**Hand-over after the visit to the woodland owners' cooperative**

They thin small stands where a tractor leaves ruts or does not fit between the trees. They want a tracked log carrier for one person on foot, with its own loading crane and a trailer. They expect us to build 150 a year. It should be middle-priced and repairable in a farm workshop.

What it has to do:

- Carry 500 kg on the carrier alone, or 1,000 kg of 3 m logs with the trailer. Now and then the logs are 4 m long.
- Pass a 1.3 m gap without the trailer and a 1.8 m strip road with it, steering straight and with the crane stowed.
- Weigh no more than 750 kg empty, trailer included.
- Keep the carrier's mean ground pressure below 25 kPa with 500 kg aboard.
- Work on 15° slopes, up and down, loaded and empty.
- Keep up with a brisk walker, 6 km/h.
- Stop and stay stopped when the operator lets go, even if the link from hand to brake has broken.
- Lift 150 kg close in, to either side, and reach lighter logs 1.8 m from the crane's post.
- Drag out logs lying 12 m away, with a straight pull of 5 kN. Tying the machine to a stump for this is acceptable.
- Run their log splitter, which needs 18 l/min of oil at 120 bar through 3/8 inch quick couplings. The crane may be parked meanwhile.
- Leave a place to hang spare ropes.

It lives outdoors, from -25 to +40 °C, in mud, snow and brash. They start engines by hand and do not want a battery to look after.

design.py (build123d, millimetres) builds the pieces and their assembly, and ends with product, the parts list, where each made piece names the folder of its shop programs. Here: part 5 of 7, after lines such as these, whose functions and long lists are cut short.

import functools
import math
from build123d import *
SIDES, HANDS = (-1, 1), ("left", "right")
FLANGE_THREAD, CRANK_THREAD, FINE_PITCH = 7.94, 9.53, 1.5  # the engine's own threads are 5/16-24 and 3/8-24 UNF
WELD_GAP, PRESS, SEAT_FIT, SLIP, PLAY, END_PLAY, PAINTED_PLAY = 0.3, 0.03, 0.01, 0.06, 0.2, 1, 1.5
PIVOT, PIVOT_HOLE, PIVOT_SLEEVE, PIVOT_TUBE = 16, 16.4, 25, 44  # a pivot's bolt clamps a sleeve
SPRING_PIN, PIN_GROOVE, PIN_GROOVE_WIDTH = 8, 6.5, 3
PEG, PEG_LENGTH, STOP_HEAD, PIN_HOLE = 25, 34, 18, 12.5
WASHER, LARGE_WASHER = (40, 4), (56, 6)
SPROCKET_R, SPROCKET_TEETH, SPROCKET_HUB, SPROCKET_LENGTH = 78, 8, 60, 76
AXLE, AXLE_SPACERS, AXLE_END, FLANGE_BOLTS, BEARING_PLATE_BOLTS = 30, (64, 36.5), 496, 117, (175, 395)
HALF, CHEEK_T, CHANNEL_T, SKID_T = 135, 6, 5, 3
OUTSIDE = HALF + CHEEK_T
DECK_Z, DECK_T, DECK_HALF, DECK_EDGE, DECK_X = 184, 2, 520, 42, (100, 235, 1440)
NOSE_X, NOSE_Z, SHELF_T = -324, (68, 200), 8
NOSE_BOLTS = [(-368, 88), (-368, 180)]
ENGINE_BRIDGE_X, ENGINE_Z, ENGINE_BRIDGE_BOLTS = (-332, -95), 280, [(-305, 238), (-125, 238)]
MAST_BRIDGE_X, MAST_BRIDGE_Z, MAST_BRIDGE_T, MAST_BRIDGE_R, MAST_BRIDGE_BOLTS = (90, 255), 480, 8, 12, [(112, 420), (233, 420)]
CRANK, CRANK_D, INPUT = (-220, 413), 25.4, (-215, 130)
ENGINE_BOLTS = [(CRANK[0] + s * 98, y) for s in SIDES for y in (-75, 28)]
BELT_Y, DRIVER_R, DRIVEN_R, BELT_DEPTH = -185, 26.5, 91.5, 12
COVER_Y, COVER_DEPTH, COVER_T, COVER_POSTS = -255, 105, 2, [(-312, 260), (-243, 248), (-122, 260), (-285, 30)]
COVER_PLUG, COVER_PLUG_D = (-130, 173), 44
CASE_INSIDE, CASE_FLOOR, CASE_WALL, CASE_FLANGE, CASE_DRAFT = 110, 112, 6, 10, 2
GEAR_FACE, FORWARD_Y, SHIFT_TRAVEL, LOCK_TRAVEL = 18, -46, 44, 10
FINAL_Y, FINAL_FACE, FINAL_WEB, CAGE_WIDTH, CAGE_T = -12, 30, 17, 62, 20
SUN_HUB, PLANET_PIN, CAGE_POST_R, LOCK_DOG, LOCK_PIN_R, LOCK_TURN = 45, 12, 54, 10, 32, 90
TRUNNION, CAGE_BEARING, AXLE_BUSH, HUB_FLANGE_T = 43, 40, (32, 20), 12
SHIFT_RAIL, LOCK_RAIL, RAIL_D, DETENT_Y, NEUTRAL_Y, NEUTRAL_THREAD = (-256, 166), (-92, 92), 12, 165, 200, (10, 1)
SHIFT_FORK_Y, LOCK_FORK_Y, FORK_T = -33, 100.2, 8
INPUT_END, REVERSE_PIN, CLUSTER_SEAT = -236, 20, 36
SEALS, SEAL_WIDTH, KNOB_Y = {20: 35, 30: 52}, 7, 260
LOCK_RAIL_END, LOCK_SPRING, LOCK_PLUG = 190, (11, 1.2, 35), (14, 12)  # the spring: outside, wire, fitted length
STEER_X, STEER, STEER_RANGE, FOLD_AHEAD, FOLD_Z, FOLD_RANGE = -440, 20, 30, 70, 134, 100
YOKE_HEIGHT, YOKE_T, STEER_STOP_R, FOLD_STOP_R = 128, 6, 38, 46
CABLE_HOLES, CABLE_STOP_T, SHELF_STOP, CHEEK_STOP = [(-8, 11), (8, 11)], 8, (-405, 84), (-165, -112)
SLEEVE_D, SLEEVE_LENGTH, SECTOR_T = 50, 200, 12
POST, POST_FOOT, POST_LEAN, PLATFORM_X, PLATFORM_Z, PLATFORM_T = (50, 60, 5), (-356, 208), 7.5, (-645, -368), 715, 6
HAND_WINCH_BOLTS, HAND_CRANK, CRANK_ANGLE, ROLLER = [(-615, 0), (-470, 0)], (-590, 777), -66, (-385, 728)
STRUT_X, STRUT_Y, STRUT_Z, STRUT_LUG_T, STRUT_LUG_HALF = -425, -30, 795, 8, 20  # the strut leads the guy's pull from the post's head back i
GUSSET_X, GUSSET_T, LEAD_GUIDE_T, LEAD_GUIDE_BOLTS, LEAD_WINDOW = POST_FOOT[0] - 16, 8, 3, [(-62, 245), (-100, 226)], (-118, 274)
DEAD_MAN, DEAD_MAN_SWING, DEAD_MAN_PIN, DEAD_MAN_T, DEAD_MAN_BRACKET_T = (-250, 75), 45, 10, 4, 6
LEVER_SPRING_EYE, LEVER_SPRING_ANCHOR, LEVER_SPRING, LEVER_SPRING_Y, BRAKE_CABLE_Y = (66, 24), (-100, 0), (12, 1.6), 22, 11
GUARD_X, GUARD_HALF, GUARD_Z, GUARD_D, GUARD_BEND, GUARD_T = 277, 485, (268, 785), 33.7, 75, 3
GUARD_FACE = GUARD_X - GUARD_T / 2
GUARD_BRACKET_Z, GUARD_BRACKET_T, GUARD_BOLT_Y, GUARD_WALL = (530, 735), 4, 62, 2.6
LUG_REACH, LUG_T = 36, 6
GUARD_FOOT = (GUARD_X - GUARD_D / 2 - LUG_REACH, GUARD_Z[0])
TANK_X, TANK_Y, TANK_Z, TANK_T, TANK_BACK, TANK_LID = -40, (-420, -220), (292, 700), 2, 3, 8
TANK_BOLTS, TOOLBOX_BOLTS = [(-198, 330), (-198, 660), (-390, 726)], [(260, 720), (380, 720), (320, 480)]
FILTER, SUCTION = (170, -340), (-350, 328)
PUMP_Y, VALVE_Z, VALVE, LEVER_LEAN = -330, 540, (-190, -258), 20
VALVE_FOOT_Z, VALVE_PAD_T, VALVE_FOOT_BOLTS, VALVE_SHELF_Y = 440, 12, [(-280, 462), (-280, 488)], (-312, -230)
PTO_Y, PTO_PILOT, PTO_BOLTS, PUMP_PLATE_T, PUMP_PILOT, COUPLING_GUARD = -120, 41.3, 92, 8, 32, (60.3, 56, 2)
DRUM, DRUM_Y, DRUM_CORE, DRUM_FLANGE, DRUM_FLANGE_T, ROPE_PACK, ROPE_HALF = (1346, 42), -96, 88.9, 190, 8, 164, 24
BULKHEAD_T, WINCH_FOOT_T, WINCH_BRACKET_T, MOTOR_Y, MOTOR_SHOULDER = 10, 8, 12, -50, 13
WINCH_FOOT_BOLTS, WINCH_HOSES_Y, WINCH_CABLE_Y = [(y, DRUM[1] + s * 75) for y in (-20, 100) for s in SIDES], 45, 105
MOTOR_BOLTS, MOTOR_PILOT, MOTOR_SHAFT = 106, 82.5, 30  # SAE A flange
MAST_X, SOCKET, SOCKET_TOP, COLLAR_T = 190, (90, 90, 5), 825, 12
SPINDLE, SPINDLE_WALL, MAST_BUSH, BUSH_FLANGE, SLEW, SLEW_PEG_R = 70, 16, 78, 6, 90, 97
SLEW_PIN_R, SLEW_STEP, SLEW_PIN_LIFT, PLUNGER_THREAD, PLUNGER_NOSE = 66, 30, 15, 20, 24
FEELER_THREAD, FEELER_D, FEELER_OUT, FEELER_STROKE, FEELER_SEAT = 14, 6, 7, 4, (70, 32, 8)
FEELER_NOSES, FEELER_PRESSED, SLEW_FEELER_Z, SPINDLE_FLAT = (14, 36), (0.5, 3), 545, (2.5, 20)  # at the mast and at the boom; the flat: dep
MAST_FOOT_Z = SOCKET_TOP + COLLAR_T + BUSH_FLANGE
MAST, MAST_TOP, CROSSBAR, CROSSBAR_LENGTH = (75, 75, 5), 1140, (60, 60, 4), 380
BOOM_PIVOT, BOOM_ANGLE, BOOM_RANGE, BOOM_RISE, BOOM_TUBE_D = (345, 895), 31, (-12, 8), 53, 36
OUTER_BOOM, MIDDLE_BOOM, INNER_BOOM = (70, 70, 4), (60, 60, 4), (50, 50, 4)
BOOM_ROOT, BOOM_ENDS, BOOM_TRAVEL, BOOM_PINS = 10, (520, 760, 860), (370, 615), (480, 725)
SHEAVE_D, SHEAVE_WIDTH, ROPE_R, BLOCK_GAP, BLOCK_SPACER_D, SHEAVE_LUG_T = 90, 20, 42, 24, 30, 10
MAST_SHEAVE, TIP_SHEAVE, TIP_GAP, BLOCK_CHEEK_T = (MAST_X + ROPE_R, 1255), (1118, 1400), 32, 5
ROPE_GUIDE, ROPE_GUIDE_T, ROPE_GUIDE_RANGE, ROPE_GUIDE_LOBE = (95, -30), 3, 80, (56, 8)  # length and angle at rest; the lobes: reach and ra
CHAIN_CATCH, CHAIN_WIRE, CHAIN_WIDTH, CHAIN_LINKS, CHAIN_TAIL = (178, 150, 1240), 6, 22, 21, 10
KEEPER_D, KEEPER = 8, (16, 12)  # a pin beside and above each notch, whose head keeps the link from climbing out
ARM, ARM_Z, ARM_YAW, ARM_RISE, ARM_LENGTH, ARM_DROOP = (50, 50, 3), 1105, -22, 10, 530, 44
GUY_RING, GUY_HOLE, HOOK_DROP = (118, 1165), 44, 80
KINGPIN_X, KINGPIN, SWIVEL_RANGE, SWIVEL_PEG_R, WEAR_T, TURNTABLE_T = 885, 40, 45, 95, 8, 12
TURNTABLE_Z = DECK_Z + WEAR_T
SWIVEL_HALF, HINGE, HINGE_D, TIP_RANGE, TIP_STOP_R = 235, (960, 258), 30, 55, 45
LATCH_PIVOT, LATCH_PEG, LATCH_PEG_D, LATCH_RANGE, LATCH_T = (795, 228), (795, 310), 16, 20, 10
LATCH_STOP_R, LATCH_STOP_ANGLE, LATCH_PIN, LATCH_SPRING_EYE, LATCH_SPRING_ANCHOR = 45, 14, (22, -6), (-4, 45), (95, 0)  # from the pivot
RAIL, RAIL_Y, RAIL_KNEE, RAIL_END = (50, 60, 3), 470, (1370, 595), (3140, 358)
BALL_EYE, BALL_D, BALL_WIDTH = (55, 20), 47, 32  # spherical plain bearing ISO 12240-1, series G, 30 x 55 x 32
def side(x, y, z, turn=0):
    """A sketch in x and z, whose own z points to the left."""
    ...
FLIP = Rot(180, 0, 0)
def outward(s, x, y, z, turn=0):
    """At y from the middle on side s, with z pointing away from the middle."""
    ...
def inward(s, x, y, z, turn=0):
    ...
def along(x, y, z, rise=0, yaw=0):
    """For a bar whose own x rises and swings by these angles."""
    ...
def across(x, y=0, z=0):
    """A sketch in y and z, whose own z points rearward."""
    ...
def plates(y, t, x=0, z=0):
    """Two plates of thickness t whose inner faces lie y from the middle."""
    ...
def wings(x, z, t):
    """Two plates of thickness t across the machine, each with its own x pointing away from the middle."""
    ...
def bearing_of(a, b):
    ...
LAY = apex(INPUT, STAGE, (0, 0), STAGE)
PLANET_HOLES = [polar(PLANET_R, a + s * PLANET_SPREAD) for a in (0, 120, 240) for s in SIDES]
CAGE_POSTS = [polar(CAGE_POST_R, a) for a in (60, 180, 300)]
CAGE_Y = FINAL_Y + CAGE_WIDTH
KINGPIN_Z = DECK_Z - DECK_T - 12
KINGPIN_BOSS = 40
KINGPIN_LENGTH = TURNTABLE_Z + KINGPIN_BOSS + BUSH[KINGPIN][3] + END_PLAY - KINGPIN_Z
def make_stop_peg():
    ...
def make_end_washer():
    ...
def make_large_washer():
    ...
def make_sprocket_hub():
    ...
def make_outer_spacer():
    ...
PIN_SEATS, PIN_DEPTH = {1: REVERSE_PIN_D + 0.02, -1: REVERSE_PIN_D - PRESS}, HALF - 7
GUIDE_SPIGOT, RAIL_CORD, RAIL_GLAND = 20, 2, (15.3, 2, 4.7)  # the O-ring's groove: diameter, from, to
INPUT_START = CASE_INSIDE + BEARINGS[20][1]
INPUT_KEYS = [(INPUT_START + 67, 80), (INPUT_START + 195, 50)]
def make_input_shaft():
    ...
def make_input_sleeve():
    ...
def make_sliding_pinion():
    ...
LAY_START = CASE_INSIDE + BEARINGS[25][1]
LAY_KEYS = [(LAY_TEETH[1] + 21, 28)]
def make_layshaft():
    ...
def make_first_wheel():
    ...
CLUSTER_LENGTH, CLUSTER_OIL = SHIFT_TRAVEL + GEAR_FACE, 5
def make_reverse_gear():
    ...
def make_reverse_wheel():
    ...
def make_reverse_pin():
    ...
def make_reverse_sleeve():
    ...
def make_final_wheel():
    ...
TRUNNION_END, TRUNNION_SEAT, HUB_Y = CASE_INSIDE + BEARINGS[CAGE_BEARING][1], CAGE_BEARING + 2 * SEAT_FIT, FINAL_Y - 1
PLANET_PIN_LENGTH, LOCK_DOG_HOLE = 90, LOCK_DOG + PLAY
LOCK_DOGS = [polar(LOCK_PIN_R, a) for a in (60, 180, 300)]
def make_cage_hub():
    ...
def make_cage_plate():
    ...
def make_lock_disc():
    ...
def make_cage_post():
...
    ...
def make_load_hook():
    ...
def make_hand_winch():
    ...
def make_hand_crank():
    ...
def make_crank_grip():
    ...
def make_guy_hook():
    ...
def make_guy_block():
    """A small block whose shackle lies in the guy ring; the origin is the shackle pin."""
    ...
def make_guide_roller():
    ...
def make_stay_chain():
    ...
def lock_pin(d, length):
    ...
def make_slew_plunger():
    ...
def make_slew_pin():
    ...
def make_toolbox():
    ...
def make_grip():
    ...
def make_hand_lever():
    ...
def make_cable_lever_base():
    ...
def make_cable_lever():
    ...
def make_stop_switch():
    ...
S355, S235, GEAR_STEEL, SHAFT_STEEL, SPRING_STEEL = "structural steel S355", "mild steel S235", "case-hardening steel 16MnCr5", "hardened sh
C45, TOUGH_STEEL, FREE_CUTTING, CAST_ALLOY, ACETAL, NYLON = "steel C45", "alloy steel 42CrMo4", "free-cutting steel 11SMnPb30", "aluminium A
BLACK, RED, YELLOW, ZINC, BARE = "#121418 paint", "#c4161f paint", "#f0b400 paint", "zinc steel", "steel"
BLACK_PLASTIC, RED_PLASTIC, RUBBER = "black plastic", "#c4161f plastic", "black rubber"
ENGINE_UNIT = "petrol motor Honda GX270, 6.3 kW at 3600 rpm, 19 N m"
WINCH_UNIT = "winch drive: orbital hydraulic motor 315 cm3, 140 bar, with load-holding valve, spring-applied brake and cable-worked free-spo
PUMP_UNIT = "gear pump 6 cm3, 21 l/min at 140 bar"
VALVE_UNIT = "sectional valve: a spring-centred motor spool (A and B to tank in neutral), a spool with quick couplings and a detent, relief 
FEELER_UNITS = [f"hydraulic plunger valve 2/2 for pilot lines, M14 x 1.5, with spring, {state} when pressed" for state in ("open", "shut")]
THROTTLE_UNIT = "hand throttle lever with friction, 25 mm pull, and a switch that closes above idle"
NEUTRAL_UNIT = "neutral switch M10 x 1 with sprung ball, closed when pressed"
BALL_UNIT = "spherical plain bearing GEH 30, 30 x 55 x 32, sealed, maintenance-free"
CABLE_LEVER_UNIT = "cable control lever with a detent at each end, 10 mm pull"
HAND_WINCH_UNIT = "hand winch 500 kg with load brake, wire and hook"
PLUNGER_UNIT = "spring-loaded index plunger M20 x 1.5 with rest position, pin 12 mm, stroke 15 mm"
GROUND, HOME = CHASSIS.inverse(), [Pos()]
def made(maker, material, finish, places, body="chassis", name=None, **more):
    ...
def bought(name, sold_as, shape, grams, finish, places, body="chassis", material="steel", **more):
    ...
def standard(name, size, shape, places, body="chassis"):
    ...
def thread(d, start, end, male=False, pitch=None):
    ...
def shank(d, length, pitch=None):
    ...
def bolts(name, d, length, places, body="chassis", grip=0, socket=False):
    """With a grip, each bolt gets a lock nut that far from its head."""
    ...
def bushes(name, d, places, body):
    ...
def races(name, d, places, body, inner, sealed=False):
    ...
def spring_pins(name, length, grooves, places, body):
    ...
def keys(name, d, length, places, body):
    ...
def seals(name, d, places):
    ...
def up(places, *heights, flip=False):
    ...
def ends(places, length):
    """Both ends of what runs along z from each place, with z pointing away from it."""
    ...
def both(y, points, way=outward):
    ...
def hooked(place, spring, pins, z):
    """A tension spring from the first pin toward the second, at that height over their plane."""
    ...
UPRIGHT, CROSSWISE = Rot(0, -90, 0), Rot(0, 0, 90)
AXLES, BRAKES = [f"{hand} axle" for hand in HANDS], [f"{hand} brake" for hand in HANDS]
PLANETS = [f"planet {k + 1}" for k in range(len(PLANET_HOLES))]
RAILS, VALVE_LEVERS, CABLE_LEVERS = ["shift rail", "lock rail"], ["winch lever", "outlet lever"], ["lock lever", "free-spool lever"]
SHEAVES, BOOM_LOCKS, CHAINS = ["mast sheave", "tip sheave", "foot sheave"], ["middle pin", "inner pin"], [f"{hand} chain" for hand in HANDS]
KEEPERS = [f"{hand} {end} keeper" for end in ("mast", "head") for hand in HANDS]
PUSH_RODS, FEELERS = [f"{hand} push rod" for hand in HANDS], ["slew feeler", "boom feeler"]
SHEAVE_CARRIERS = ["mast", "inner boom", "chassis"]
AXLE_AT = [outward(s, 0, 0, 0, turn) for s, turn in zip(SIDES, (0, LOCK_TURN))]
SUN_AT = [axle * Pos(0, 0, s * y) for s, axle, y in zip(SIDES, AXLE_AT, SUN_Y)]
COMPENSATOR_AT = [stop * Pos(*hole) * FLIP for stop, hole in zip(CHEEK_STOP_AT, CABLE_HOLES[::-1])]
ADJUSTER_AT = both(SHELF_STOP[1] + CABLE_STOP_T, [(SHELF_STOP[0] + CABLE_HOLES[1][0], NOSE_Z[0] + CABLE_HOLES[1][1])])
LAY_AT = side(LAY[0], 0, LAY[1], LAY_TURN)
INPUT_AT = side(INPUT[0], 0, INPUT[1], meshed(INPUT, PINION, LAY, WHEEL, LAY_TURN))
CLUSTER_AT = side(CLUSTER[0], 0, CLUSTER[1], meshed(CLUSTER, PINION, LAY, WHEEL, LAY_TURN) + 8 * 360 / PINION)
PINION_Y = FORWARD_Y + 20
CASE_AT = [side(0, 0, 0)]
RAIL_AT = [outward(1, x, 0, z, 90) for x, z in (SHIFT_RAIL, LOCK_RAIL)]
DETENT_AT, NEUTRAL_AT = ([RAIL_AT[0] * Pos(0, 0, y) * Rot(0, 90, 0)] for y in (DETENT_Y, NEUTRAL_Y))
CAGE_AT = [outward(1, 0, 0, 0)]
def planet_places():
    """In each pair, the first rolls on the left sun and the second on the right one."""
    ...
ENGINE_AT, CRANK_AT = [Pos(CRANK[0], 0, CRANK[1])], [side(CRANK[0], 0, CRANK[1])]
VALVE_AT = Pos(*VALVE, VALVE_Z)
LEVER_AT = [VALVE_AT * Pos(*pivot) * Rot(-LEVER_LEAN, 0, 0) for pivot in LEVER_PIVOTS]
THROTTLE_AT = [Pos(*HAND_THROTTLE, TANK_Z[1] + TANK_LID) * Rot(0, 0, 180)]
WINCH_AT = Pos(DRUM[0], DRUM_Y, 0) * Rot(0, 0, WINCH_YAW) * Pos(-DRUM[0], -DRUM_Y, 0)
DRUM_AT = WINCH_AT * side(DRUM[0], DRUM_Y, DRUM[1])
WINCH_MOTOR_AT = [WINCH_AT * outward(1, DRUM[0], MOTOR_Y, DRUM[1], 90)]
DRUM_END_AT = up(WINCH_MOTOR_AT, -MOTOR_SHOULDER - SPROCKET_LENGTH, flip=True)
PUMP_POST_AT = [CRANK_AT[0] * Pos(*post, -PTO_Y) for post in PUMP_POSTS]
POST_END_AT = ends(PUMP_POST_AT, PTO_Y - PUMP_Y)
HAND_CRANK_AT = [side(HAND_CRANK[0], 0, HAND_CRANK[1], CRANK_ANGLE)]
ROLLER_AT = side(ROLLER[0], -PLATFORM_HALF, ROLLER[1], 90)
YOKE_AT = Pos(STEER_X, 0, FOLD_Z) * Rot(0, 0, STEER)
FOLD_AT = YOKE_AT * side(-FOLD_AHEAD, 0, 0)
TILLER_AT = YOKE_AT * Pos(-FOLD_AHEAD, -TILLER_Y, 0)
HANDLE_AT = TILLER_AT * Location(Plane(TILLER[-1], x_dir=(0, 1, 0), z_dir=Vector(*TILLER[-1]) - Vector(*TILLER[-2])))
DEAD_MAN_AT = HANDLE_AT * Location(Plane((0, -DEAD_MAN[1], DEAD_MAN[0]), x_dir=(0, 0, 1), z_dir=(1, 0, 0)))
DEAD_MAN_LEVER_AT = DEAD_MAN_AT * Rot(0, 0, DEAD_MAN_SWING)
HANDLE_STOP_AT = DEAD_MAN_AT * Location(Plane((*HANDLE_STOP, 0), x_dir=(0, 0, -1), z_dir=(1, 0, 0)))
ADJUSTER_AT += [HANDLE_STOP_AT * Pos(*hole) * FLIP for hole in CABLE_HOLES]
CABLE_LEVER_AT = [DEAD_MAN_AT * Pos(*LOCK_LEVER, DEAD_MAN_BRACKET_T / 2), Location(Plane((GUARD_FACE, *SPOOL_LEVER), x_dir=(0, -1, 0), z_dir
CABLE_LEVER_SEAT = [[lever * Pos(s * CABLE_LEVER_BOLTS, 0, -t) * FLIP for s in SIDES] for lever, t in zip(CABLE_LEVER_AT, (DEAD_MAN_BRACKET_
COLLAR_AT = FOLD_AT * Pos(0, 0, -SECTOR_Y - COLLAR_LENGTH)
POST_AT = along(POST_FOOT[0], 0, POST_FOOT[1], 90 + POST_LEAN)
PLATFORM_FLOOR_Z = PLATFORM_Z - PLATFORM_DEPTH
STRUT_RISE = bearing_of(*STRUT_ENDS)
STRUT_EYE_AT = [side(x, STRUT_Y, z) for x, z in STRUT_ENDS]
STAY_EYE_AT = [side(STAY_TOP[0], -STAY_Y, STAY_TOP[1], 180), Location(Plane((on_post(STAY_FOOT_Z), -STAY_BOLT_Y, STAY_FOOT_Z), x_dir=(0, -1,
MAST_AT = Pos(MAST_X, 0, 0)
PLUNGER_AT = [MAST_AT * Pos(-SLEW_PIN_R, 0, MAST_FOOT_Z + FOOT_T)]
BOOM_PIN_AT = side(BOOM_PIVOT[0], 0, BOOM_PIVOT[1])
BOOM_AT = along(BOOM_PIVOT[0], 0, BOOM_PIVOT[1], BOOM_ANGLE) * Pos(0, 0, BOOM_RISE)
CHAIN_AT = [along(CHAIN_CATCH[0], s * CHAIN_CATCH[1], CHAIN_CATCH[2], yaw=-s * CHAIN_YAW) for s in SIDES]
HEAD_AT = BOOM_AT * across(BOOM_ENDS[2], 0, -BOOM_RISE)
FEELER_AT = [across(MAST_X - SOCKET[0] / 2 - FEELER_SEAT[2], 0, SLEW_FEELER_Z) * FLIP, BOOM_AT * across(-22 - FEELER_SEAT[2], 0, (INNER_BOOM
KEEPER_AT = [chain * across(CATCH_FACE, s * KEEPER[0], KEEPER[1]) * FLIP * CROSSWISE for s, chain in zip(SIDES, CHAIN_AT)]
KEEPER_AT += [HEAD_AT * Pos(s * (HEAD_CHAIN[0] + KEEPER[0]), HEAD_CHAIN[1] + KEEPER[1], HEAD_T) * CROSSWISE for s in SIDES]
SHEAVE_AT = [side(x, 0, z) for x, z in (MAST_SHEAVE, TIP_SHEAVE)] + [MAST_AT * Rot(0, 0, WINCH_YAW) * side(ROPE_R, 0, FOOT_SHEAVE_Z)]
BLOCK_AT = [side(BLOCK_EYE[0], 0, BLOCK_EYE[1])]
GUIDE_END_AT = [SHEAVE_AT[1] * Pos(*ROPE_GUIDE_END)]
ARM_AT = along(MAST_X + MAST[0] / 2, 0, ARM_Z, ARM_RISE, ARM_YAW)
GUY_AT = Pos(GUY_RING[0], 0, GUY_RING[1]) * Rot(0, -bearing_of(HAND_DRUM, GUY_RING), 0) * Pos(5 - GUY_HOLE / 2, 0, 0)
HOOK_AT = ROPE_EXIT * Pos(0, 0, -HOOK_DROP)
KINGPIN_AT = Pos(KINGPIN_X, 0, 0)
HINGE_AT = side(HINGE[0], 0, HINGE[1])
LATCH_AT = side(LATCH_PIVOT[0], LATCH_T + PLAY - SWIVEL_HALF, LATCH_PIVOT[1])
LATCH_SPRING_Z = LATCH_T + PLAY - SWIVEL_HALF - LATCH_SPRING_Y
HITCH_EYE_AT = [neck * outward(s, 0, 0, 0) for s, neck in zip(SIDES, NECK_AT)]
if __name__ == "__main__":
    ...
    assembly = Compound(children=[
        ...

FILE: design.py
        *races("Cage outer ring", CAGE_BEARING, up(AXLE_AT, CASE_INSIDE), "chassis", inner=False),  # Cage outer ring
        *races("Cage inner ring", CAGE_BEARING, up(AXLE_AT, CASE_INSIDE), "cage", inner=True),  # Cage inner ring
        *races("Lay outer ring", 25, both(CASE_INSIDE, [LAY]), "chassis", inner=False),  # Lay outer ring
        *races("Lay inner ring", 25, both(CASE_INSIDE, [LAY]), "layshaft", inner=True),  # Lay inner ring
        *races("Input outer ring", 20, both(CASE_INSIDE, [INPUT]), "chassis", inner=False),  # Input outer ring
        *races("Input inner ring", 20, both(CASE_INSIDE, [INPUT]), "input", inner=True),  # Input inner ring
        *seals("Axle seal", AXLE, up(AXLE_AT, HALF - SEAL_WIDTH)),  # Axle seal
        *seals("Input seal", 20, up([INPUT_AT], HALF - SEAL_WIDTH)),  # Input seal
        *made(make_input_shaft, SHAFT_STEEL, BARE, up([INPUT_AT], -INPUT_START), "input"),  # Input shaft
        *made(make_input_sleeve, S235, BARE, up([INPUT_AT], -CASE_INSIDE), "input"),  # Input sleeve
        *keys("Feather key", 20, INPUT_KEYS[0][1], up([INPUT_AT], INPUT_KEYS[0][0] - INPUT_START), "input"),  # Feather key
        *keys("Pulley key", 20, INPUT_KEYS[1][1], up([INPUT_AT], INPUT_KEYS[1][0] - INPUT_START), "input"),  # Pulley key
        *made(make_sliding_pinion, GEAR_STEEL, BARE, up([INPUT_AT], -PINION_Y), "pinion"),  # Sliding pinion
        *made(make_layshaft, GEAR_STEEL, BARE, up([LAY_AT], -LAY_START), "layshaft"),  # Layshaft
        *made(make_first_wheel, GEAR_STEEL, BARE, up([LAY_AT], -FORWARD_Y), "layshaft"),  # First wheel
        *keys("Lay key", 30, LAY_KEYS[0][1], up([LAY_AT], LAY_KEYS[0][0] - LAY_START), "layshaft"),  # Lay key
        *made(make_reverse_gear, GEAR_STEEL, BARE, up([CLUSTER_AT], -FORWARD_Y), "reverse gear"),  # Reverse gear
        *made(make_reverse_wheel, GEAR_STEEL, BARE, up([CLUSTER_AT], SHIFT_TRAVEL - FORWARD_Y), "reverse gear"),  # Reverse wheel
        *bushes("Reverse bush", REVERSE_PIN, ends(up([CLUSTER_AT], -FORWARD_Y), CLUSTER_LENGTH), "reverse gear"),  # Reverse bush
        *made(make_reverse_pin, SHAFT_STEEL, BARE, up([CLUSTER_AT], PLAY - PIN_DEPTH)),  # Reverse pin
        *made(make_reverse_sleeve, S235, BARE, up([CLUSTER_AT], -CASE_FLOOR)),  # Reverse sleeve
        *made(make_final_wheel, GEAR_STEEL, BARE, up(CASE_AT, -FINAL_Y), "cage"),  # Final wheel
        *made(make_cage_hub, C45, BARE, up(CASE_AT, -HUB_Y), "cage"),  # Cage hub
        *made(make_cage_plate, C45, BARE, up(CAGE_AT, CAGE_Y), "cage"),  # Cage plate
        *bought("Axle bush", "wrapped plain bush ISO 3547 30 x 32 x 20, bronze and PTFE", ring(AXLE_BUSH[0] + PRESS, AXLE + SLIP, AXLE_BUSH[1]), 15, "bronze", up(AXLE_AT, TRUNNION_END - AXLE_BUSH[1] - 0.5), "cage", "phosphor bronze"),  # Axle bush
        *made(make_cage_post, FREE_CUTTING, BARE, [side(x, CAGE_Y, z) for x, z in CAGE_POSTS], "cage"),  # Cage post
        *bolts("Cage screw, thread lock", 10, 110, [outward(1, x, CAGE_Y + CAGE_T, z) for x, z in CAGE_POSTS], "cage", socket=True),  # Cage screw, thread lock
        *bought("Planet pin", "hardened dowel pin ISO 8734 12 x 90", dowel(PLANET_PIN, PLANET_PIN_LENGTH), 80, BARE, [side(x, FINAL_Y - FINAL_WEB + PLANET_PIN_LENGTH + 0.5, z) for x, z in PLANET_HOLES], "cage"),  # Planet pin
        *made(make_planet_gear, GEAR_STEEL, BARE, planet_places(), PLANETS),  # Planet gear
        *made(make_sun_gear, GEAR_STEEL, BARE, SUN_AT, AXLES),  # Sun gear
        *made(make_left_axle, TOUGH_STEEL, BARE, SUN_AT[:1], AXLES[0]),  # Left axle
        *made(make_right_axle, TOUGH_STEEL, BARE, SUN_AT[1:], AXLES[1]),  # Right axle
        *made(make_lock_disc, GEAR_STEEL, BARE, up(AXLE_AT[1:], CAGE_Y + PLAY), AXLES[1]),  # Lock disc
        *made(make_lock_collar, C45, BARE, up(CAGE_AT, LOCK_Y), "lock collar"),  # Lock collar
        *bought("Lock dog", "hardened dowel pin ISO 8734 10 x 30", dowel(LOCK_DOG, LOCK_DOG_LENGTH), 18, BARE, [CAGE_AT[0] * Pos(x, y, LOCK_Y + LOCK_FLANGE - 1 - LOCK_DOG_LENGTH) for x, y in LOCK_DOGS], "lock collar"),  # Lock dog
        *made(make_shift_fork, S355, BARE, [side(INPUT[0], SHIFT_FORK_Y, INPUT[1], bearing_of(INPUT, SHIFT_RAIL))], RAILS[0]),  # Shift fork
        *made(make_lock_fork, S355, BARE, [side(0, LOCK_FORK_Y, 0, bearing_of((0, 0), LOCK_RAIL))], RAILS[1]),  # Lock fork
        *made(make_shift_rail, SHAFT_STEEL, BARE, up(RAIL_AT[:1], SHIFT_FORK_Y), RAILS[0]),  # Shift rail
        *made(make_lock_rail, SHAFT_STEEL, BARE, up(RAIL_AT[1:], LOCK_FORK_Y), RAILS[1]),  # Lock rail
        *bolts("Fork screw, thread lock", 8, 20, [rail * Pos(0, 0, y - FORK_T) * FLIP for rail, y in zip(RAIL_AT, (SHIFT_FORK_Y, LOCK_FORK_Y))], RAILS, socket=True),  # Fork screw, thread lock
        *made(make_rail_guide, FREE_CUTTING, BARE, up(RAIL_AT[:1], CASE_FLOOR)),  # Rail guide
        *made(make_lock_guide, FREE_CUTTING, ZINC, up(RAIL_AT[1:], CASE_FLOOR)),  # Lock guide
        *made(make_lock_spring, SPRING_STEEL, BARE, up(RAIL_AT[1:], LOCK_RAIL_END)),  # Lock spring
        *bought("Lock plug", "Bowden cable end M14 with adjuster and wiper", make_lock_plug(), 26, ZINC, up(RAIL_AT[1:], CASE_FLOOR + LOCK_GUIDE_LENGTH), threads=[thread(14, (0, 0, 0), (0, 0, -LOCK_PLUG[1]), male=True)]),  # Lock plug
        *standard("Rail seal", f"ORING {RAIL_D}x{RAIL_CORD}", o_ring(RAIL_D, RAIL_CORD), up(RAIL_AT, CASE_FLOOR + sum(RAIL_GLAND[1:]) / 2)),  # Rail seal
        *bought("Detent", "spring plunger M8 with ball, 30 N", make_detent(), 4, BARE, up(DETENT_AT, RAIL_D / 2 + 0.6), threads=[thread(8, (0, 0, 0), (0, 0, 16), male=True)]),  # Detent
        *bought("Detent ball", "spring plunger M8 with ball, 30 N", make_detent_ball(), 0.5, BARE, up(DETENT_AT, RAIL_D / 2 - DETENT_DEPTH + 2.5), "shift ball"),  # Detent ball
        *bought("Neutral switch", NEUTRAL_UNIT, make_neutral_switch(), 30, ZINC, up(NEUTRAL_AT, RAIL_D / 2 + 0.6), threads=[thread(NEUTRAL_THREAD[0], (0, 0, 0), (0, 0, 10), True, NEUTRAL_THREAD[1])]),  # Neutral switch
        *bought("Neutral ball", NEUTRAL_UNIT, make_detent_ball(), 0.5, BARE, up(NEUTRAL_AT, RAIL_D / 2 + 2.5), "neutral ball"),  # Neutral ball
        *bought("Shift knob", "knob with M8 stud", make_knob(), 28, BLACK_PLASTIC, up(RAIL_AT[:1], KNOB_Y), RAILS[0], "bakelite", threads=[thread(8, (0, 0, 0), (0, 0, -12), male=True)]),  # Shift knob

        *bought("Engine", ENGINE_UNIT, make_engine(), 15000, "aluminium", ENGINE_AT, material="aluminium", threads=[thread(10, (x - CRANK[0], y, ENGINE_Z - CRANK[1]), (x - CRANK[0], y, ENGINE_Z - CRANK[1] + 24)) for x, y in ENGINE_BOLTS] + [thread(FLANGE_THREAD, (x, PTO_Y, z), (x, PTO_Y + 18, z)) for x, z in PTO_HOLES]),  # Engine
        *bought("Crankshaft", ENGINE_UNIT, make_crankshaft(), 5000, BARE, CRANK_AT, "crankshaft", threads=[thread(CRANK_THREAD, (0, 0, 205), (0, 0, 175))]),  # Crankshaft
        *bought("Fan shroud", ENGINE_UNIT, make_fan_shroud(), 3000, BLACK_PLASTIC, ENGINE_AT, material="PP"),  # Fan shroud
        *bought("Recoil starter", ENGINE_UNIT, make_recoil_starter(), 700, BLACK, ENGINE_AT),  # Recoil starter
        *bought("Fuel tank", ENGINE_UNIT, make_fuel_tank(), 2000, "#e6e8ea paint", ENGINE_AT),  # Fuel tank
        *bought("Muffler", ENGINE_UNIT, make_muffler(), 1800, "#1c1c1c paint", ENGINE_AT),  # Muffler
        *bolts("Engine bolt, thread lock", 10, 25, [Pos(x, y, ENGINE_Z - 5) * FLIP for x, y in ENGINE_BOLTS]),  # Engine bolt, thread lock
        *bought("Driver pulley", "centrifugal variator driver pulley, 25.4 bore", make_driver_pulley(), 3200, "aluminium", up(CRANK_AT, -BELT_Y), "crankshaft", "aluminium"),  # Driver pulley

        *made(make_pump_stub, C45, BARE, up(CRANK_AT, STUB_START - BELT_Y), "crankshaft"),  # Pump stub
        *keys("Stub key", CRANK_D, STUB_KEYS[0][1], up(CRANK_AT, STUB_START + STUB_KEYS[0][0] - BELT_Y), "crankshaft"),  # Stub key
        *bought("Crank screw, thread lock", "socket head cap screw 3/8-24 UNF x 3 1/2 inch", cap_screw(CRANK_THREAD, 88.9), 55, ZINC, up(CRANK_AT, STUB_END - BELT_Y), "crankshaft", threads=[thread(CRANK_THREAD, (0, 0, -55), (0, 0, -88.9), male=True)]),  # Crank screw, thread lock
        *made(make_engine_plate, S355, BLACK, up(CRANK_AT, -PTO_Y)),  # Engine plate
        *bought("Engine plate bolt, thread lock", "hexagon bolt 5/16-24 UNF x 7/8 inch, grade 5", hex_bolt(FLANGE_THREAD, 22.2), 13, ZINC, [CRANK_AT[0] * Pos(*hole, PUMP_PLATE_T - PTO_Y) for hole in PTO_HOLES], threads=shank(FLANGE_THREAD, 22.2)),  # Engine plate bolt, thread lock
        *made(make_pump_post, FREE_CUTTING, ZINC, up(PUMP_POST_AT, PUMP_PLATE_T - SPIGOT_LENGTH)),  # Pump post
        *made(make_pump_plate, S355, BLACK, up(CRANK_AT, -PUMP_Y - PUMP_PLATE_T)),  # Pump plate
        *bought("Post washer", "heavy washer DIN 7349 M10", ring(25, 10.5, 4), 13, ZINC, POST_END_AT),  # Post washer
        *bolts("Post bolt, thread lock", 10, 20, up(POST_END_AT, 4)),  # Post bolt, thread lock
        *bought("Driven pulley", "spring-loaded variator driven pulley, 20 bore", make_driven_pulley(), 3400, "aluminium", up([INPUT_AT], -BELT_Y), "input", "aluminium"),  # Driven pulley
        *bolts("Pulley bolt, thread lock", 10, 20, up([INPUT_AT], 6 - INPUT_END), "input"),  # Pulley bolt, thread lock
        *bought("Variator belt", "variator belt 24 x 12", make_variator_belt(), 340, RUBBER, [side(0, BELT_Y, 0)], material="rubber"),  # Variator belt
        *made(make_cover_face, S235, BLACK, [side(0, COVER_Y, 0)]),  # Cover face
        *made(make_coupling_guard, S235, BLACK, up(CRANK_AT, COVER_T - COVER_Y)),  # Coupling guard
        *made(make_front_cover_rim, S235, BLACK, [side(0, COVER_Y + COVER_DEPTH, 0)]),  # Front cover rim
        *made(make_rear_cover_rim, S235, BLACK, [side(0, COVER_Y + COVER_DEPTH, 0)]),  # Rear cover rim
        *made(make_cover_post, S235, BLACK, [side(x, -OUTSIDE, z) for x, z in COVER_POSTS]),  # Cover post
        *standard("Cover screw, thread lock", "ISO7380 M8x16", button_screw(16), [side(x, COVER_Y - COVER_T, z) for x, z in COVER_POSTS]),  # Cover screw, thread lock
        *bought("Cover plug", f"blanking plug for a {COVER_PLUG_D} mm hole", make_cover_plug(), 9, RUBBER, [side(COVER_PLUG[0], COVER_Y - COVER_T, COVER_PLUG[1])], material="rubber EPDM"),  # Cover plug

        *made(make_nose_channel, S355, BLACK, [UPRIGHT]),  # Nose channel
        *made(make_upper_shelf, S355, BLACK, [Pos(0, 0, NOSE_Z[1])]),  # Upper shelf
        *made(make_lower_shelf, S355, BLACK, [Pos(0, 0, NOSE_Z[0] - SHELF_T)]),  # Lower shelf
        *made(make_cable_stop, S355, BLACK, plates(SHELF_STOP[1], CABLE_STOP_T, SHELF_STOP[0], NOSE_Z[0]), name="Shelf cable stop"),  # Shelf cable stop
        *bought("Cable adjuster", "Bowden cable adjuster M8 with nylon liner and locking patch", make_cable_adjuster(), 7, ZINC, ADJUSTER_AT, ["chassis", "tiller"], threads=[thread(8, (0, 0, 0), (0, 0, -14), male=True)]),  # Cable adjuster
        *bought("Cable compensator", "Bowden cable adjuster M8 with overload spring: 130 N preload, 8 N/mm, 20 mm travel", make_cable_compensator(), 38, ZINC, COMPENSATOR_AT, threads=[thread(8, (0, 0, 0), (0, 0, -14), male=True)]),  # Cable compensator
        *made(make_front_post, S355, BLACK, [POST_AT]),  # Front post
        *made(make_post_gusset, S355, BLACK, wings(GUSSET_X, POST_FOOT[1], GUSSET_T)),  # Post gusset
        *made(make_lead_guide, S235, ZINC, [across(GUSSET_X - GUSSET_T / 2 - LEAD_GUIDE_T)]),  # Lead guide
        *bolts("Lead guide bolt", 8, 25, [across(GUSSET_X - GUSSET_T / 2 - LEAD_GUIDE_T, y, z) * FLIP for y, z in LEAD_GUIDE_BOLTS], grip=LEAD_GUIDE_T + GUSSET_T),  # Lead guide bolt
        *made(make_winch_platform, S355, BLACK, HOME),  # Winch platform
        *made(make_platform_floor, S355, BLACK, [Pos(on_post(PLATFORM_FLOOR_Z + PLATFORM_T / 2), 0, PLATFORM_FLOOR_Z)]),  # Platform floor
        *made(make_strut_lug, S355, BLACK, up([eye * Rot(0, 0, turn) for eye, turn in zip(STRUT_EYE_AT, (90, 180))], -1.5 * STRUT_LUG_T), name="Strut foot"),  # Strut foot
        *made(make_strut, S355, BLACK, [STRUT_EYE_AT[0] * Rot(0, 0, STRUT_RISE) * across(LUG_REACH)]),  # Strut
        *made(make_strut_lug, S355, BLACK, up([eye * Rot(0, 0, turn + STRUT_RISE) for eye, turn in zip(STRUT_EYE_AT, (180, 0))], -STRUT_LUG_T / 2)),  # Strut lug
        *bolts("Strut bolt", 12, 35, up(STRUT_EYE_AT, -1.5 * STRUT_LUG_T, flip=True), grip=2 * STRUT_LUG_T),  # Strut bolt
        *made(make_lug, S355, BLACK, up(STAY_EYE_AT[1:], LUG_T / 2), name="Post lug"),  # Post lug
        *made(make_lug, S355, BLACK, [ROLLER_AT], name="Roller lug"),  # Roller lug
        *bolts("Nose bolt", 12, 30, both(OUTSIDE, NOSE_BOLTS), grip=CHEEK_T + CHANNEL_T),  # Nose bolt
        *bought("Guide roller", "rope guide roller 68 x 24, ball bearing", make_guide_roller(), 420, ZINC, up([ROLLER_AT], LUG_T)),  # Guide roller
        *bolts("Roller bolt", 10, 45, up([ROLLER_AT], LUG_T + 24), grip=24 + LUG_T),  # Roller bolt
        *bought("Hand winch", HAND_WINCH_UNIT, make_hand_winch(), 4600, ZINC, HOME),  # Hand winch
        *bought("Hand crank", HAND_WINCH_UNIT, make_hand_crank(), 400, ZINC, HAND_CRANK_AT, "hand crank"),  # Hand crank
        *bought("Crank grip", HAND_WINCH_UNIT, make_crank_grip(), 60, "#3a3d44 plastic", HAND_CRANK_AT, "hand crank", "PP"),  # Crank grip
        *bought("Guy hook", HAND_WINCH_UNIT, make_guy_hook(), 300, YELLOW, HOME),  # Guy hook
        *bolts("Hand winch bolt", 10, 25, [Pos(x, y, PLATFORM_Z - PLATFORM_T) * FLIP for x, y in HAND_WINCH_BOLTS], grip=PLATFORM_T + 4),  # Hand winch bolt
        *made(make_yoke, S355, BLACK, [YOKE_AT], "yoke"),  # Yoke
        *made(make_steering_tube, S355, BLACK, up([YOKE_AT], -STEERING_TUBE_LENGTH / 2), "yoke"),  # Steering tube
        *bushes("Steering bush", PIVOT_SLEEVE, ends(up([YOKE_AT], -STEERING_TUBE_LENGTH / 2), STEERING_TUBE_LENGTH), "yoke"),  # Steering bush
        *made(make_steering_sleeve, SHAFT_STEEL, BARE, [Pos(STEER_X, 0, NOSE_Z[0])]),  # Steering sleeve
        *bolts("Steering bolt", PIVOT, 170, [Pos(STEER_X, 0, NOSE_Z[1] + SHELF_T)], grip=NOSE_Z[1] - NOSE_Z[0] + 2 * SHELF_T),  # Steering bolt
        *bolts("Steering stop", 12, 25, [YOKE_AT * Pos(STEER_STOP_R, 0, YOKE_HEIGHT / 2)], "yoke", YOKE_T, socket=True),  # Steering stop
        *made(make_tiller_sleeve, S355, BLACK, up([FOLD_AT], -SLEEVE_LENGTH / 2), "yoke"),  # Tiller sleeve
        *made(make_sleeve_gusset, S355, BLACK, up([FOLD_AT], -43, 37), "yoke"),  # Sleeve gusset
        *made(make_sleeve_ear, S355, BLACK, up([FOLD_AT], SLEEVE_LENGTH / 2 - 10), "yoke"),  # Sleeve ear
        *bushes("Tiller bush", HINGE_D, ends(up([FOLD_AT], -SLEEVE_LENGTH / 2), SLEEVE_LENGTH), "yoke"),  # Tiller bush
        *bolts("Fold stop", 12, 30, [FOLD_AT * Pos(0, FOLD_STOP_R, SLEEVE_LENGTH / 2)], "yoke", 10, socket=True),  # Fold stop
        *made(make_tiller_sector, S355, BLACK, up([FOLD_AT], SECTOR_Y), "tiller"),  # Tiller sector
        *made(make_tiller_pin, S355, BARE, [COLLAR_AT], "tiller"),  # Tiller pin
        *made(make_tiller_tube, S355, BLACK, [TILLER_AT], "tiller"),  # Tiller tube
        *made(make_tiller_collar, S355, "#b4bac2 paint", [COLLAR_AT], "tiller"),  # Tiller collar
        *made(make_tiller_stub, S355, BLACK, [COLLAR_AT * Rot(0, 90, 0)], "tiller"),  # Tiller stub
        *bolts("Collar bolt", 8, 75, [COLLAR_AT * Pos(0, COLLAR_D / 2, COLLAR_LENGTH / 2) * Rot(-90, 0, 0)], "tiller", COLLAR_D),  # Collar bolt
        *bought("Grip", "rubber handle grip for 42 mm tube", make_grip(), 90, RUBBER, [HANDLE_AT], "tiller", "rubber"),  # Grip
        *bought("Hand lever", "clamp-on throttle lever, returns to idle", make_hand_lever(), 110, "aluminium", up([HANDLE_AT], -148), "tiller", "aluminium"),  # Hand lever
        *bought("Stop switch", "clamp-on engine stop button, earths the magneto", make_stop_switch(), 90, RED_PLASTIC, [HANDLE_AT * Pos(0, 0, -190) * Rot(0, 0, 180)], "tiller", "ABS"),  # Stop switch
        *made(make_cable_stop, S355, BLACK, [HANDLE_STOP_AT], "tiller", "Handle cable stop"),  # Handle cable stop
        *made(make_dead_man_bracket, S355, BLACK, up([DEAD_MAN_AT], -DEAD_MAN_BRACKET_T / 2), "tiller"),  # Dead man bracket
        *standard("Dead man pin", "ISO2338 10x16", dowel(DEAD_MAN_PIN, 16), up([DEAD_MAN_AT], -8), "tiller"),  # Dead man pin
        *made(make_dead_man_lever, S355, RED, up([DEAD_MAN_LEVER_AT], DEAD_MAN_BRACKET_T / 2 + 1.5 * PLAY, -DEAD_MAN_BRACKET_T / 2 - 1.5 * PLAY - DEAD_MAN_T), "dead man"),  # Dead man lever
        *made(make_palm_plate, S355, RED, [DEAD_MAN_LEVER_AT * Pos(sum(PALM[:2]) / 2, PALM[2]) * Rot(-90, 0, 0)], "dead man"),  # Palm plate
        *spring_pins("Brake pin", 36, [8 + LEVER_SPRING_Y], [DEAD_MAN_AT * Pos(*pin, 8) * FLIP for pin in LEVER_SPRING_ENDS], ["tiller", "dead man"]),  # Brake pin
        *standard("Dead man stop", "ISO2338 8x16", dowel(SPRING_PIN, 16), [DEAD_MAN_LEVER_AT * Pos(*DEAD_MAN_STOP, -8)], "dead man"),  # Dead man stop
        *spring_pins("Cable pin", 30, [15 + s * BRAKE_CABLE_Y for s in SIDES], [DEAD_MAN_LEVER_AT * Pos(*BRAKE_EYE, -15)], "dead man"),  # Cable pin
        *made(make_lever_spring, SPRING_STEEL, ZINC, [hooked(DEAD_MAN_AT, LEVER_SPRING, LEVER_SPRING_ENDS, -LEVER_SPRING_Y)], "tiller"),  # Lever spring
        *bought("Cable lever base", CABLE_LEVER_UNIT, make_cable_lever_base(), 90, ZINC, CABLE_LEVER_AT, ["tiller", "chassis"]),  # Cable lever base
        *bought("Cable lever", CABLE_LEVER_UNIT, make_cable_lever(), 60, ZINC, CABLE_LEVER_AT, CABLE_LEVERS),  # Cable lever
        *bolts("Lock lever bolt", 8, 20, CABLE_LEVER_SEAT[0], "tiller", DEAD_MAN_BRACKET_T + 4),  # Lock lever bolt
        *bolts("Spool lever bolt", 8, 20, CABLE_LEVER_SEAT[1], grip=GUARD_T + 4),  # Spool lever bolt

        *made(make_mast_bridge, S355, BLACK, HOME),  # Mast bridge
        *made(make_mast_socket, S355, BLACK, [MAST_AT * Pos(0, 0, MAST_BRIDGE_Z) * UPRIGHT]),  # Mast socket
        *made(make_mast_gusset, S355, BLACK, [place for x in (MAST_X - 26, MAST_X + 26) for place in wings(x, MAST_BRIDGE_Z, 8)]),  # Mast gusset
        *made(make_socket_collar, S355, BLACK, up([MAST_AT], SOCKET_TOP)),  # Socket collar
        *made(make_guard_bracket, S235, BLACK, [Pos(GUARD_BRACKET, 0, z) for z in GUARD_BRACKET_Z]),  # Guard bracket
        *made(make_mast_bush, ACETAL, BLACK_PLASTIC, [MAST_AT * Pos(0, 0, MAST_FOOT_Z) * FLIP, MAST_AT * Pos(0, 0, MAST_BRIDGE_Z - MAST_BRIDGE_T - BUSH_FLANGE)]),  # Mast bush
        *bolts("Mast bridge bolt", 16, 35, both(OUTSIDE, MAST_BRIDGE_BOLTS), grip=CHEEK_T + MAST_BRIDGE_T),  # Mast bridge bolt
        *made(make_feeler_seat, S355, BLACK, up(FEELER_AT[:1], -FEELER_SEAT[2]), name="Slew valve seat"),  # Slew valve seat
        *bought("Slew valve", FEELER_UNITS[0], feeler_valve(FEELER_NOSES[0]), 140, ZINC, FEELER_AT[:1], threads=shank(FEELER_THREAD, FEELER_NOSES[0], FINE_PITCH)),  # Slew valve
        *bought("Slew feeler", FEELER_UNITS[0], feeler(FEELER_NOSES[0]), 7, BARE, up(FEELER_AT[:1], FEELER_PRESSED[0]), FEELERS[0]),  # Slew feeler
        *made(make_guard_hoop, S355, BLACK, [Pos(GUARD_X, 0, GUARD_MIDDLE) * Rot(0, 0, 90 - 90 * s) for s in SIDES]),  # Guard hoop
        *made(make_guard_plate, S355, BLACK, [across(GUARD_FACE)]),  # Guard plate
        *made(make_lug, S355, BLACK, up(STAY_EYE_AT[:1], LUG_T / 2), name="Hoop lug"),  # Hoop lug
        *made(make_lug, S355, BLACK, [place * Rot(0, 0, 180) for place in plates(OUTSIDE, LUG_T, *GUARD_FOOT)], name="Guard foot"),  # Guard foot
        *bolts("Guard foot bolt", 10, 30, both(OUTSIDE + LUG_T, [GUARD_FOOT]), grip=LUG_T + CHEEK_T),  # Guard foot bolt
        *bolts("Guard bolt", 10, 20, [across(GUARD_FACE + GUARD_T, y, z) for y, z in GUARD_BOLTS], grip=GUARD_T + 4),  # Guard bolt
        *made(make_stay, S235, BLACK, HOME),  # Stay
        *made(make_lug, S355, BLACK, up([eye * Rot(0, 0, turn) for eye, turn in zip(STAY_EYE_AT, (180 + STAY_RISE, 180 + STAY_DIP))], -LUG_T / 2), name="Stay lug"),  # Stay lug
        *bolts("Stay bolt", 10, 25, up(STAY_EYE_AT, 1.5 * LUG_T), grip=2 * LUG_T),  # Stay bolt
        *bought("Toolbox", "open plastic box for saw and fuel can", make_toolbox(), 1300, BLACK_PLASTIC, HOME, material="HDPE"),  # Toolbox
        *bolts("Toolbox bolt", 10, 20, [across(GUARD_FACE + GUARD_T, y, z) for y, z in TOOLBOX_BOLTS], grip=GUARD_T + 4),  # Toolbox bolt
        *made(make_tank_shell, S235, BLACK, HOME),  # Tank shell
        *made(make_tank_side, S235, BLACK, [side(TANK_X + TANK_T, TANK_Y[1], TANK_Z[0])]),  # Tank side
        *made(make_tank_floor, S235, BLACK, [Pos(0, 0, TANK_Z[0] - TANK_BACK)]),  # Tank floor
        *made(make_tank_lid, S235, BLACK, [Pos(0, 0, TANK_Z[1])]),  # Tank lid
        *made(make_tank_back, S235, BLACK, [across(TANK_REAR)]),  # Tank back
        *made(make_suction_stub, S235, BLACK, [Pos(TANK_X, *SUCTION) * UPRIGHT]),  # Suction stub
        *made(make_valve_pad, S235, BLACK, [across(TANK_X - VALVE_PAD_T)]),  # Valve pad
        *made(make_valve_foot, S235, BLACK, [across(VALVE_FOOT_X)]),  # Valve foot
        *made(make_valve_shelf, S235, BLACK, [Pos(0, 0, VALVE_UNDER)]),  # Valve shelf
        *made(make_valve_gusset, S235, BLACK, [side(0, VALVE_SHELF_Y[0] + CHANNEL_T, 0)]),  # Valve gusset
        *bolts("Valve foot bolt, thread lock", 10, 16, [across(VALVE_FOOT_X, y, z) * FLIP for y, z in VALVE_FOOT_BOLTS]),  # Valve foot bolt, thread lock
        *bolts("Tank bolt", 10, 20, [across(GUARD_FACE + GUARD_T, y, z) for y, z in TANK_BOLTS], grip=GUARD_T + TANK_BACK),  # Tank bolt
        *bought("Return filter", "tank-top return filter with filler, 40 l/min", make_return_filter(), 900, "aluminium", [Pos(*FILTER, TANK_Z[1] + TANK_LID)], material="aluminium"),  # Return filter
        *bolts("Filter bolt, thread lock", 8, 20, [Pos(x, y, TANK_Z[1] + TANK_LID + 10) for x, y in FILTER_BOLTS]),  # Filter bolt, thread lock
        *bought("Hand throttle base", THROTTLE_UNIT, make_cable_lever_base(), 110, ZINC, THROTTLE_AT),  # Hand throttle base
        *bought("Hand throttle", THROTTLE_UNIT, make_cable_lever(), 60, BLACK, THROTTLE_AT, "hand throttle"),  # Hand throttle
        *bolts("Throttle bolt, thread lock", 8, 12, [Pos(x, y, TANK_Z[1] + TANK_LID + 4) for x, y in THROTTLE_BOLTS]),  # Throttle bolt, thread lock
        *bought("Coupling", "jaw coupling with clamp hubs, 25 / 16", make_coupling(), 240, "aluminium", up(CRANK_AT, COUPLING_START - BELT_Y), "crankshaft", "aluminium"),  # Coupling
        *bought("Pump", PUMP_UNIT, make_pump(), 1900, "aluminium", up(CRANK_AT, -PUMP_Y), material="aluminium"),  # Pump
        *bought("Pump shaft", PUMP_UNIT, make_pump_shaft(), 450, BARE, up(CRANK_AT, -PUMP_Y), "crankshaft"),  # Pump shaft
        *bolts("Pump bolt", 8, 30, [CRANK_AT[0] * Pos(*hole, -PUMP_Y - PUMP_PLATE_T) * FLIP for hole in PUMP_BOLTS], grip=PUMP_PLATE_T + 12),  # Pump bolt
        *bought("Valve", VALVE_UNIT, make_valve(), 4700, ZINC, [VALVE_AT], material="cast iron"),  # Valve
        *bought("Valve lever", VALVE_UNIT, make_valve_lever(), 120, BLACK, LEVER_AT, VALVE_LEVERS),  # Valve lever
        *bought("Valve knob", VALVE_UNIT, make_valve_knob(), 25, BLACK_PLASTIC, LEVER_AT, VALVE_LEVERS, "bakelite"),  # Valve knob
        *bought("Dust cap", "dust cap for a 3/8 inch quick coupling", make_dust_cap(), 6, RED_PLASTIC, [VALVE_AT * Pos(x, y, z + OUTLET_HEIGHT) for x, y, z in OUTLETS], material="PVC"),  # Dust cap
        *bolts("Valve bolt, thread lock", 8, 20, [Pos(x, y, VALVE_Z + 12) for x, y in VALVE_BOLTS]),  # Valve bolt, thread lock

        *made(make_winch_foot, S355, BLACK, [across(WINCH_FOOT_X)]),  # Winch foot
        *made(make_winch_bracket, S355, BLACK, [WINCH_AT * side(DRUM[0], MOTOR_Y, DRUM[1])]),  # Winch bracket
        *bolts("Winch foot bolt, thread lock", 10, 20, [across(WINCH_FOOT_X + WINCH_FOOT_T, y, z) for y, z in WINCH_FOOT_BOLTS]),  # Winch foot bolt, thread lock
        *made(make_drum_core, S355, BLACK, up([DRUM_AT], -ROPE_HALF), "drum"),  # Drum core
        *made(make_drum_flange, S355, BLACK, up([DRUM_AT], ROPE_HALF, -ROPE_HALF - DRUM_FLANGE_T), "drum"),  # Drum flange
        *made(make_sprocket_hub, S355, BLACK, up(WINCH_MOTOR_AT, -MOTOR_SHOULDER - SPROCKET_LENGTH), "drum", "Drum hub"),  # Drum hub
        *made(make_end_washer, S355, ZINC, DRUM_END_AT, "drum", "Drum washer"),  # Drum washer
        *bolts("Drum bolt, thread lock", 10, 20, up(DRUM_END_AT, WASHER[1]), "drum"),  # Drum bolt, thread lock
        *bought("Rope", "steel wire rope 6 mm, 20 m", make_rope_pack(), 2900, BARE, up([DRUM_AT], -ROPE_HALF), "drum"),  # Rope
        *bought("Winch motor", WINCH_UNIT, make_winch_motor(), 9000, BLACK, WINCH_MOTOR_AT, material="cast iron"),  # Winch motor
        *bought("Winch motor shaft", WINCH_UNIT, make_winch_motor_shaft(), 3000, BARE, WINCH_MOTOR_AT, "drum", threads=[thread(10, (0, 0, MOTOR_SHAFT_END), (0, 0, MOTOR_SHAFT_END + 24))]),  # Winch motor shaft
        *bolts("Winch motor bolt, thread lock", 12, 25, [WINCH_MOTOR_AT[0] * Pos(s * MOTOR_BOLTS / 2, 0, 14) for s in SIDES]),  # Winch motor bolt, thread lock
        *bought("Load hook", "eye hook, grade 80, 1.1 t", make_load_hook(), 190, ZINC, [HOOK_AT], "hook"),  # Load hook

        *made(make_mast_spindle, S355, BARE, up([MAST_AT], SPINDLE_Z), "mast"),  # Mast spindle
        *bought("Spindle collar", "clamp collar 70 x 98 x 22", ring(98, SPINDLE, 22), 620, ZINC, up([MAST_AT], SPINDLE_Z + 2 - PLAY), "mast"),  # Spindle collar
        *made(make_mast_foot, S355, RED, up([MAST_AT], MAST_FOOT_Z), "mast"),  # Mast foot
        *made(make_stop_peg, S355, RED, [Pos(MAST_X - SLEW_PEG_R, 0, MAST_FOOT_Z + FOOT_T - PEG_LENGTH)], "mast", "Slew peg"),  # Slew peg
        *bought("Slew plunger", PLUNGER_UNIT, make_slew_plunger(), 75, ZINC, PLUNGER_AT, "mast", threads=[thread(PLUNGER_THREAD, (0, 0, 0), (0, 0, -PLUNGER_NOSE), male=True)]),  # Slew plunger
        *bought("Slew pin", PLUNGER_UNIT, make_slew_pin(), 90, "blackened steel", PLUNGER_AT, "slew pin"),  # Slew pin
        *made(make_mast, S355, RED, [MAST_AT * Pos(0, 0, MAST_FOOT_Z + FOOT_T) * UPRIGHT], "mast"),  # Mast
        *made(make_crossbar, S355, RED, [MAST_AT * Pos(0, 0, MAST_TOP + CROSSBAR[1] / 2) * CROSSWISE], "mast"),  # Crossbar
        *made(make_chain_plate, S355, RED, [chain * across(CATCH_FACE + 4, 0, CROSSBAR_TOP - CHAIN_CATCH[2]) * Rot(0, 90 - 90 * s, 0) * Pos(0, 0, -4) for s, chain in zip(SIDES, CHAIN_AT)], "mast"),  # Chain plate
        *made(make_sheave_lug, S355, RED, plates(BLOCK_GAP / 2, SHEAVE_LUG_T, *MAST_SHEAVE), "mast"),  # Sheave lug
        *made(make_guy_ring, S355, RED, [side(GUY_RING[0], 4, GUY_RING[1])], "mast"),  # Guy ring
        *made(make_boom_lug, S355, RED, plates(MAST[0] / 2, 8, *BOOM_PIVOT), "mast"),  # Boom lug
        *made(make_rope_arm, S355, RED, [ARM_AT], "mast"),  # Rope arm
        *made(make_arm_socket, S355, RED, [ARM_AT * along(ARM_LENGTH, 0, 0, -ARM_DROOP)], "mast"),  # Arm socket

        *bought("Guy block", "single block for 5 mm wire, with shackle", make_guy_block(), 260, ZINC, [GUY_AT], "mast"),  # Guy block
        *bolts("Boom bolt", PIVOT, 120, up([BOOM_PIN_AT], MAST[0] / 2 + 8), "mast", MAST[0] + 16),  # Boom bolt
        *made(make_sheave, C45, ZINC, up(SHEAVE_AT, -SHEAVE_WIDTH / 2 - 1.5), SHEAVES),  # Sheave
        *bushes("Sheave bush", PIVOT_SLEEVE, up(SHEAVE_AT, SHEAVE_WIDTH / 2 - 1.5), SHEAVES),  # Sheave bush
        *made(make_sheave_sleeve, SHAFT_STEEL, BARE, up(SHEAVE_AT[::2], -BLOCK_GAP / 2), SHEAVE_CARRIERS[::2]),  # Sheave sleeve
        *made(make_tip_sleeve, SHAFT_STEEL, BARE, up(SHEAVE_AT[1:2], -TIP_GAP / 2), "inner boom"),  # Tip sleeve
        *bolts("Foot sheave bolt", PIVOT, 70, up(SHEAVE_AT[2:], BLOCK_GAP / 2 + SHEAVE_LUG_T), grip=BLOCK_GAP + 2 * SHEAVE_LUG_T),  # Foot sheave bolt
        *bolts("Mast sheave bolt", PIVOT, 70, up(SHEAVE_AT[:1], BLOCK_GAP / 2 + SHEAVE_LUG_T), "mast", BLOCK_GAP + 2 * SHEAVE_LUG_T),  # Mast sheave bolt
        *made(make_outer_boom, S355, RED, [BOOM_AT], "boom"),  # Outer boom
        *made(make_boom_tube, S355, RED, up([BOOM_PIN_AT], -BOOM_TUBE_LENGTH / 2), "boom"),  # Boom tube
        *bushes("Boom bush", PIVOT, ends(up([BOOM_PIN_AT], -BOOM_TUBE_LENGTH / 2), BOOM_TUBE_LENGTH), "boom"),  # Boom bush
        *made(make_boom_stop, S235, RED, [BOOM_AT * side(BOOM_ROOT - 5, OUTER_BOOM[0] / 2, 22)], "boom"),  # Boom stop
        *made(make_feeler_seat, S355, RED, up(FEELER_AT[1:], -FEELER_SEAT[2]), "boom", "Boom valve seat"),  # Boom valve seat
        *bought("Boom valve", FEELER_UNITS[1], feeler_valve(FEELER_NOSES[1]), 160, ZINC, FEELER_AT[1:], "boom", threads=shank(FEELER_THREAD, FEELER_NOSES[0], FINE_PITCH)),  # Boom valve
        *bought("Boom feeler", FEELER_UNITS[1], feeler(FEELER_NOSES[1]), 12, BARE, up(FEELER_AT[1:], FEELER_PRESSED[1]), FEELERS[1]),  # Boom feeler
        *made(make_middle_boom, S355, RED, [BOOM_AT], "middle boom"),  # Middle boom
        *made(make_inner_boom, S355, RED, [BOOM_AT], "inner boom"),  # Inner boom
        *bought("Lock pin", "ball lock pin 12 x 80 with ring", lock_pin(12, 80), 95, ZINC, [BOOM_AT * Pos(x, 0, tube[1] / 2) for x, tube in zip(BOOM_PINS, (OUTER_BOOM, MIDDLE_BOOM))], BOOM_LOCKS),  # Lock pin
        *made(make_head_plate, S355, RED, [HEAD_AT], "inner boom"),  # Head plate
        *made(make_head_gusset, S355, RED, [BOOM_AT * place for place in plates(BLOCK_GAP / 2, 5, BOOM_ENDS[2], INNER_BOOM[1] / 2)], "inner boom"),  # Head gusset
        *made(make_block_spacer, S355, RED, up(BLOCK_AT, -TIP_GAP / 2), "inner boom"),  # Block spacer
        *made(make_block_cheek, S355, ZINC, plates(TIP_GAP / 2, BLOCK_CHEEK_T, *TIP_SHEAVE), "inner boom"),  # Block cheek
        *bolts("Block bolt", 10, 55, up(BLOCK_AT, TIP_GAP / 2 + BLOCK_CHEEK_T), "inner boom", TIP_GAP + 2 * BLOCK_CHEEK_T),  # Block bolt
        *bolts("Tip sheave bolt", PIVOT, 70, up(SHEAVE_AT[1:2], TIP_GAP / 2 + BLOCK_CHEEK_T), "inner boom", TIP_GAP + 2 * BLOCK_CHEEK_T),  # Tip sheave bolt
        *made(make_rope_guide, S355, ZINC, plates(ROPE_GUIDE_GAP / 2, ROPE_GUIDE_T, *TIP_SHEAVE), "rope guide"),  # Rope guide
        *made(make_guide_spacer, FREE_CUTTING, ZINC, up(GUIDE_END_AT, -ROPE_GUIDE_GAP / 2), "rope guide"),  # Guide spacer
        *bolts("Rope guide bolt", 8, 45, up(GUIDE_END_AT, ROPE_GUIDE_GAP / 2 + ROPE_GUIDE_T), "rope guide", ROPE_GUIDE_GAP + 2 * ROPE_GUIDE_T),  # Rope guide bolt
        *bought("Stay chain", "long-link chain 6 mm, grade 80, 2 m", make_stay_chain(), 950, YELLOW, CHAIN_AT, CHAINS),  # Stay chain
        *bought("Chain keeper", "ball lock pin 8 x 16 with ring", lock_pin(KEEPER_D, 16), 28, ZINC, KEEPER_AT, KEEPERS),  # Chain keeper

        *made(make_wear_disc, ACETAL, BLACK_PLASTIC, up([KINGPIN_AT], DECK_Z)),  # Wear disc
        *made(make_large_washer, S355, ZINC, up([KINGPIN_AT], KINGPIN_Z + KINGPIN_LENGTH), name="Kingpin washer"),  # Kingpin washer
        *bolts("Kingpin bolt, thread lock", 16, 35, up([KINGPIN_AT], KINGPIN_Z + KINGPIN_LENGTH + LARGE_WASHER[1])),  # Kingpin bolt, thread lock
        *made(make_turntable, S355, BLACK, up([KINGPIN_AT], TURNTABLE_Z), "swivel"),  # Turntable
        *made(make_kingpin_boss, S355, BLACK, up([KINGPIN_AT], TURNTABLE_Z), "swivel"),  # Kingpin boss
        *bushes("Kingpin bush", KINGPIN, up([KINGPIN_AT], TURNTABLE_Z + KINGPIN_BOSS), "swivel"),  # Kingpin bush
        *made(make_swivel_lug, S355, BLACK, plates(SWIVEL_HALF, 10), "swivel"),  # Swivel lug
        *bolts("Tip stop", 12, 30, both(SWIVEL_HALF + 10, [TIP_STOP]), "swivel", 10, socket=True),  # Tip stop
        *made(make_hinge_shaft, TOUGH_STEEL, BARE, up([HINGE_AT], -HINGE_HALF), "swivel"),  # Hinge shaft
        *bought("Shaft collar", "clamp collar 30 x 54 x 15", ring(54, HINGE_D, 15), 180, ZINC, both(SWIVEL_HALF, [HINGE], inward), "swivel"),  # Shaft collar
        *made(make_outer_spacer, S235, ZINC, both(RAIL_Y - BALL_WIDTH / 2, [HINGE], inward), "swivel", "Hitch spacer"),  # Hitch spacer
        *bought("Hitch ball", BALL_UNIT, make_ball(), 170, BARE, HITCH_EYE_AT, "swivel"),  # Hitch ball
        *made(make_end_washer, S355, ZINC, both(HINGE_HALF, [HINGE]), "swivel", "Hinge washer"),  # Hinge washer
        *bolts("Hinge bolt, thread lock", 10, 20, both(HINGE_HALF + WASHER[1], [HINGE]), "swivel"),  # Hinge bolt, thread lock
        *made(make_latch, S355, BLACK, [LATCH_AT], "latch"),  # Latch
        *bought("Latch screw, thread lock", "shoulder screw ISO 7379 12 x 10, M10", make_latch_screw(), 35, ZINC, up([LATCH_AT], LATCH_T + PLAY, flip=True), "swivel", threads=[thread(10, (0, 0, 0), (0, 0, -16), male=True)]),  # Latch screw, thread lock
        *made(make_latch_peg, S355, BLACK, [inward(-1, LATCH_STOP[0], SWIVEL_HALF + 18, LATCH_STOP[1])], "swivel", "Latch stop"),  # Latch stop
        *spring_pins("Latch anchor", 40, [LATCH_T + PLAY + 10 - LATCH_SPRING_Z], [LATCH_AT * Pos(*LATCH_SPRING_ANCHOR, LATCH_T + PLAY + 10) * FLIP], "swivel"),  # Latch anchor
        *spring_pins("Latch eye", 30, [LATCH_T - LATCH_SPRING_Z], [LATCH_AT * Pos(*LATCH_SPRING_EYE, LATCH_T) * FLIP], "latch"),  # Latch eye
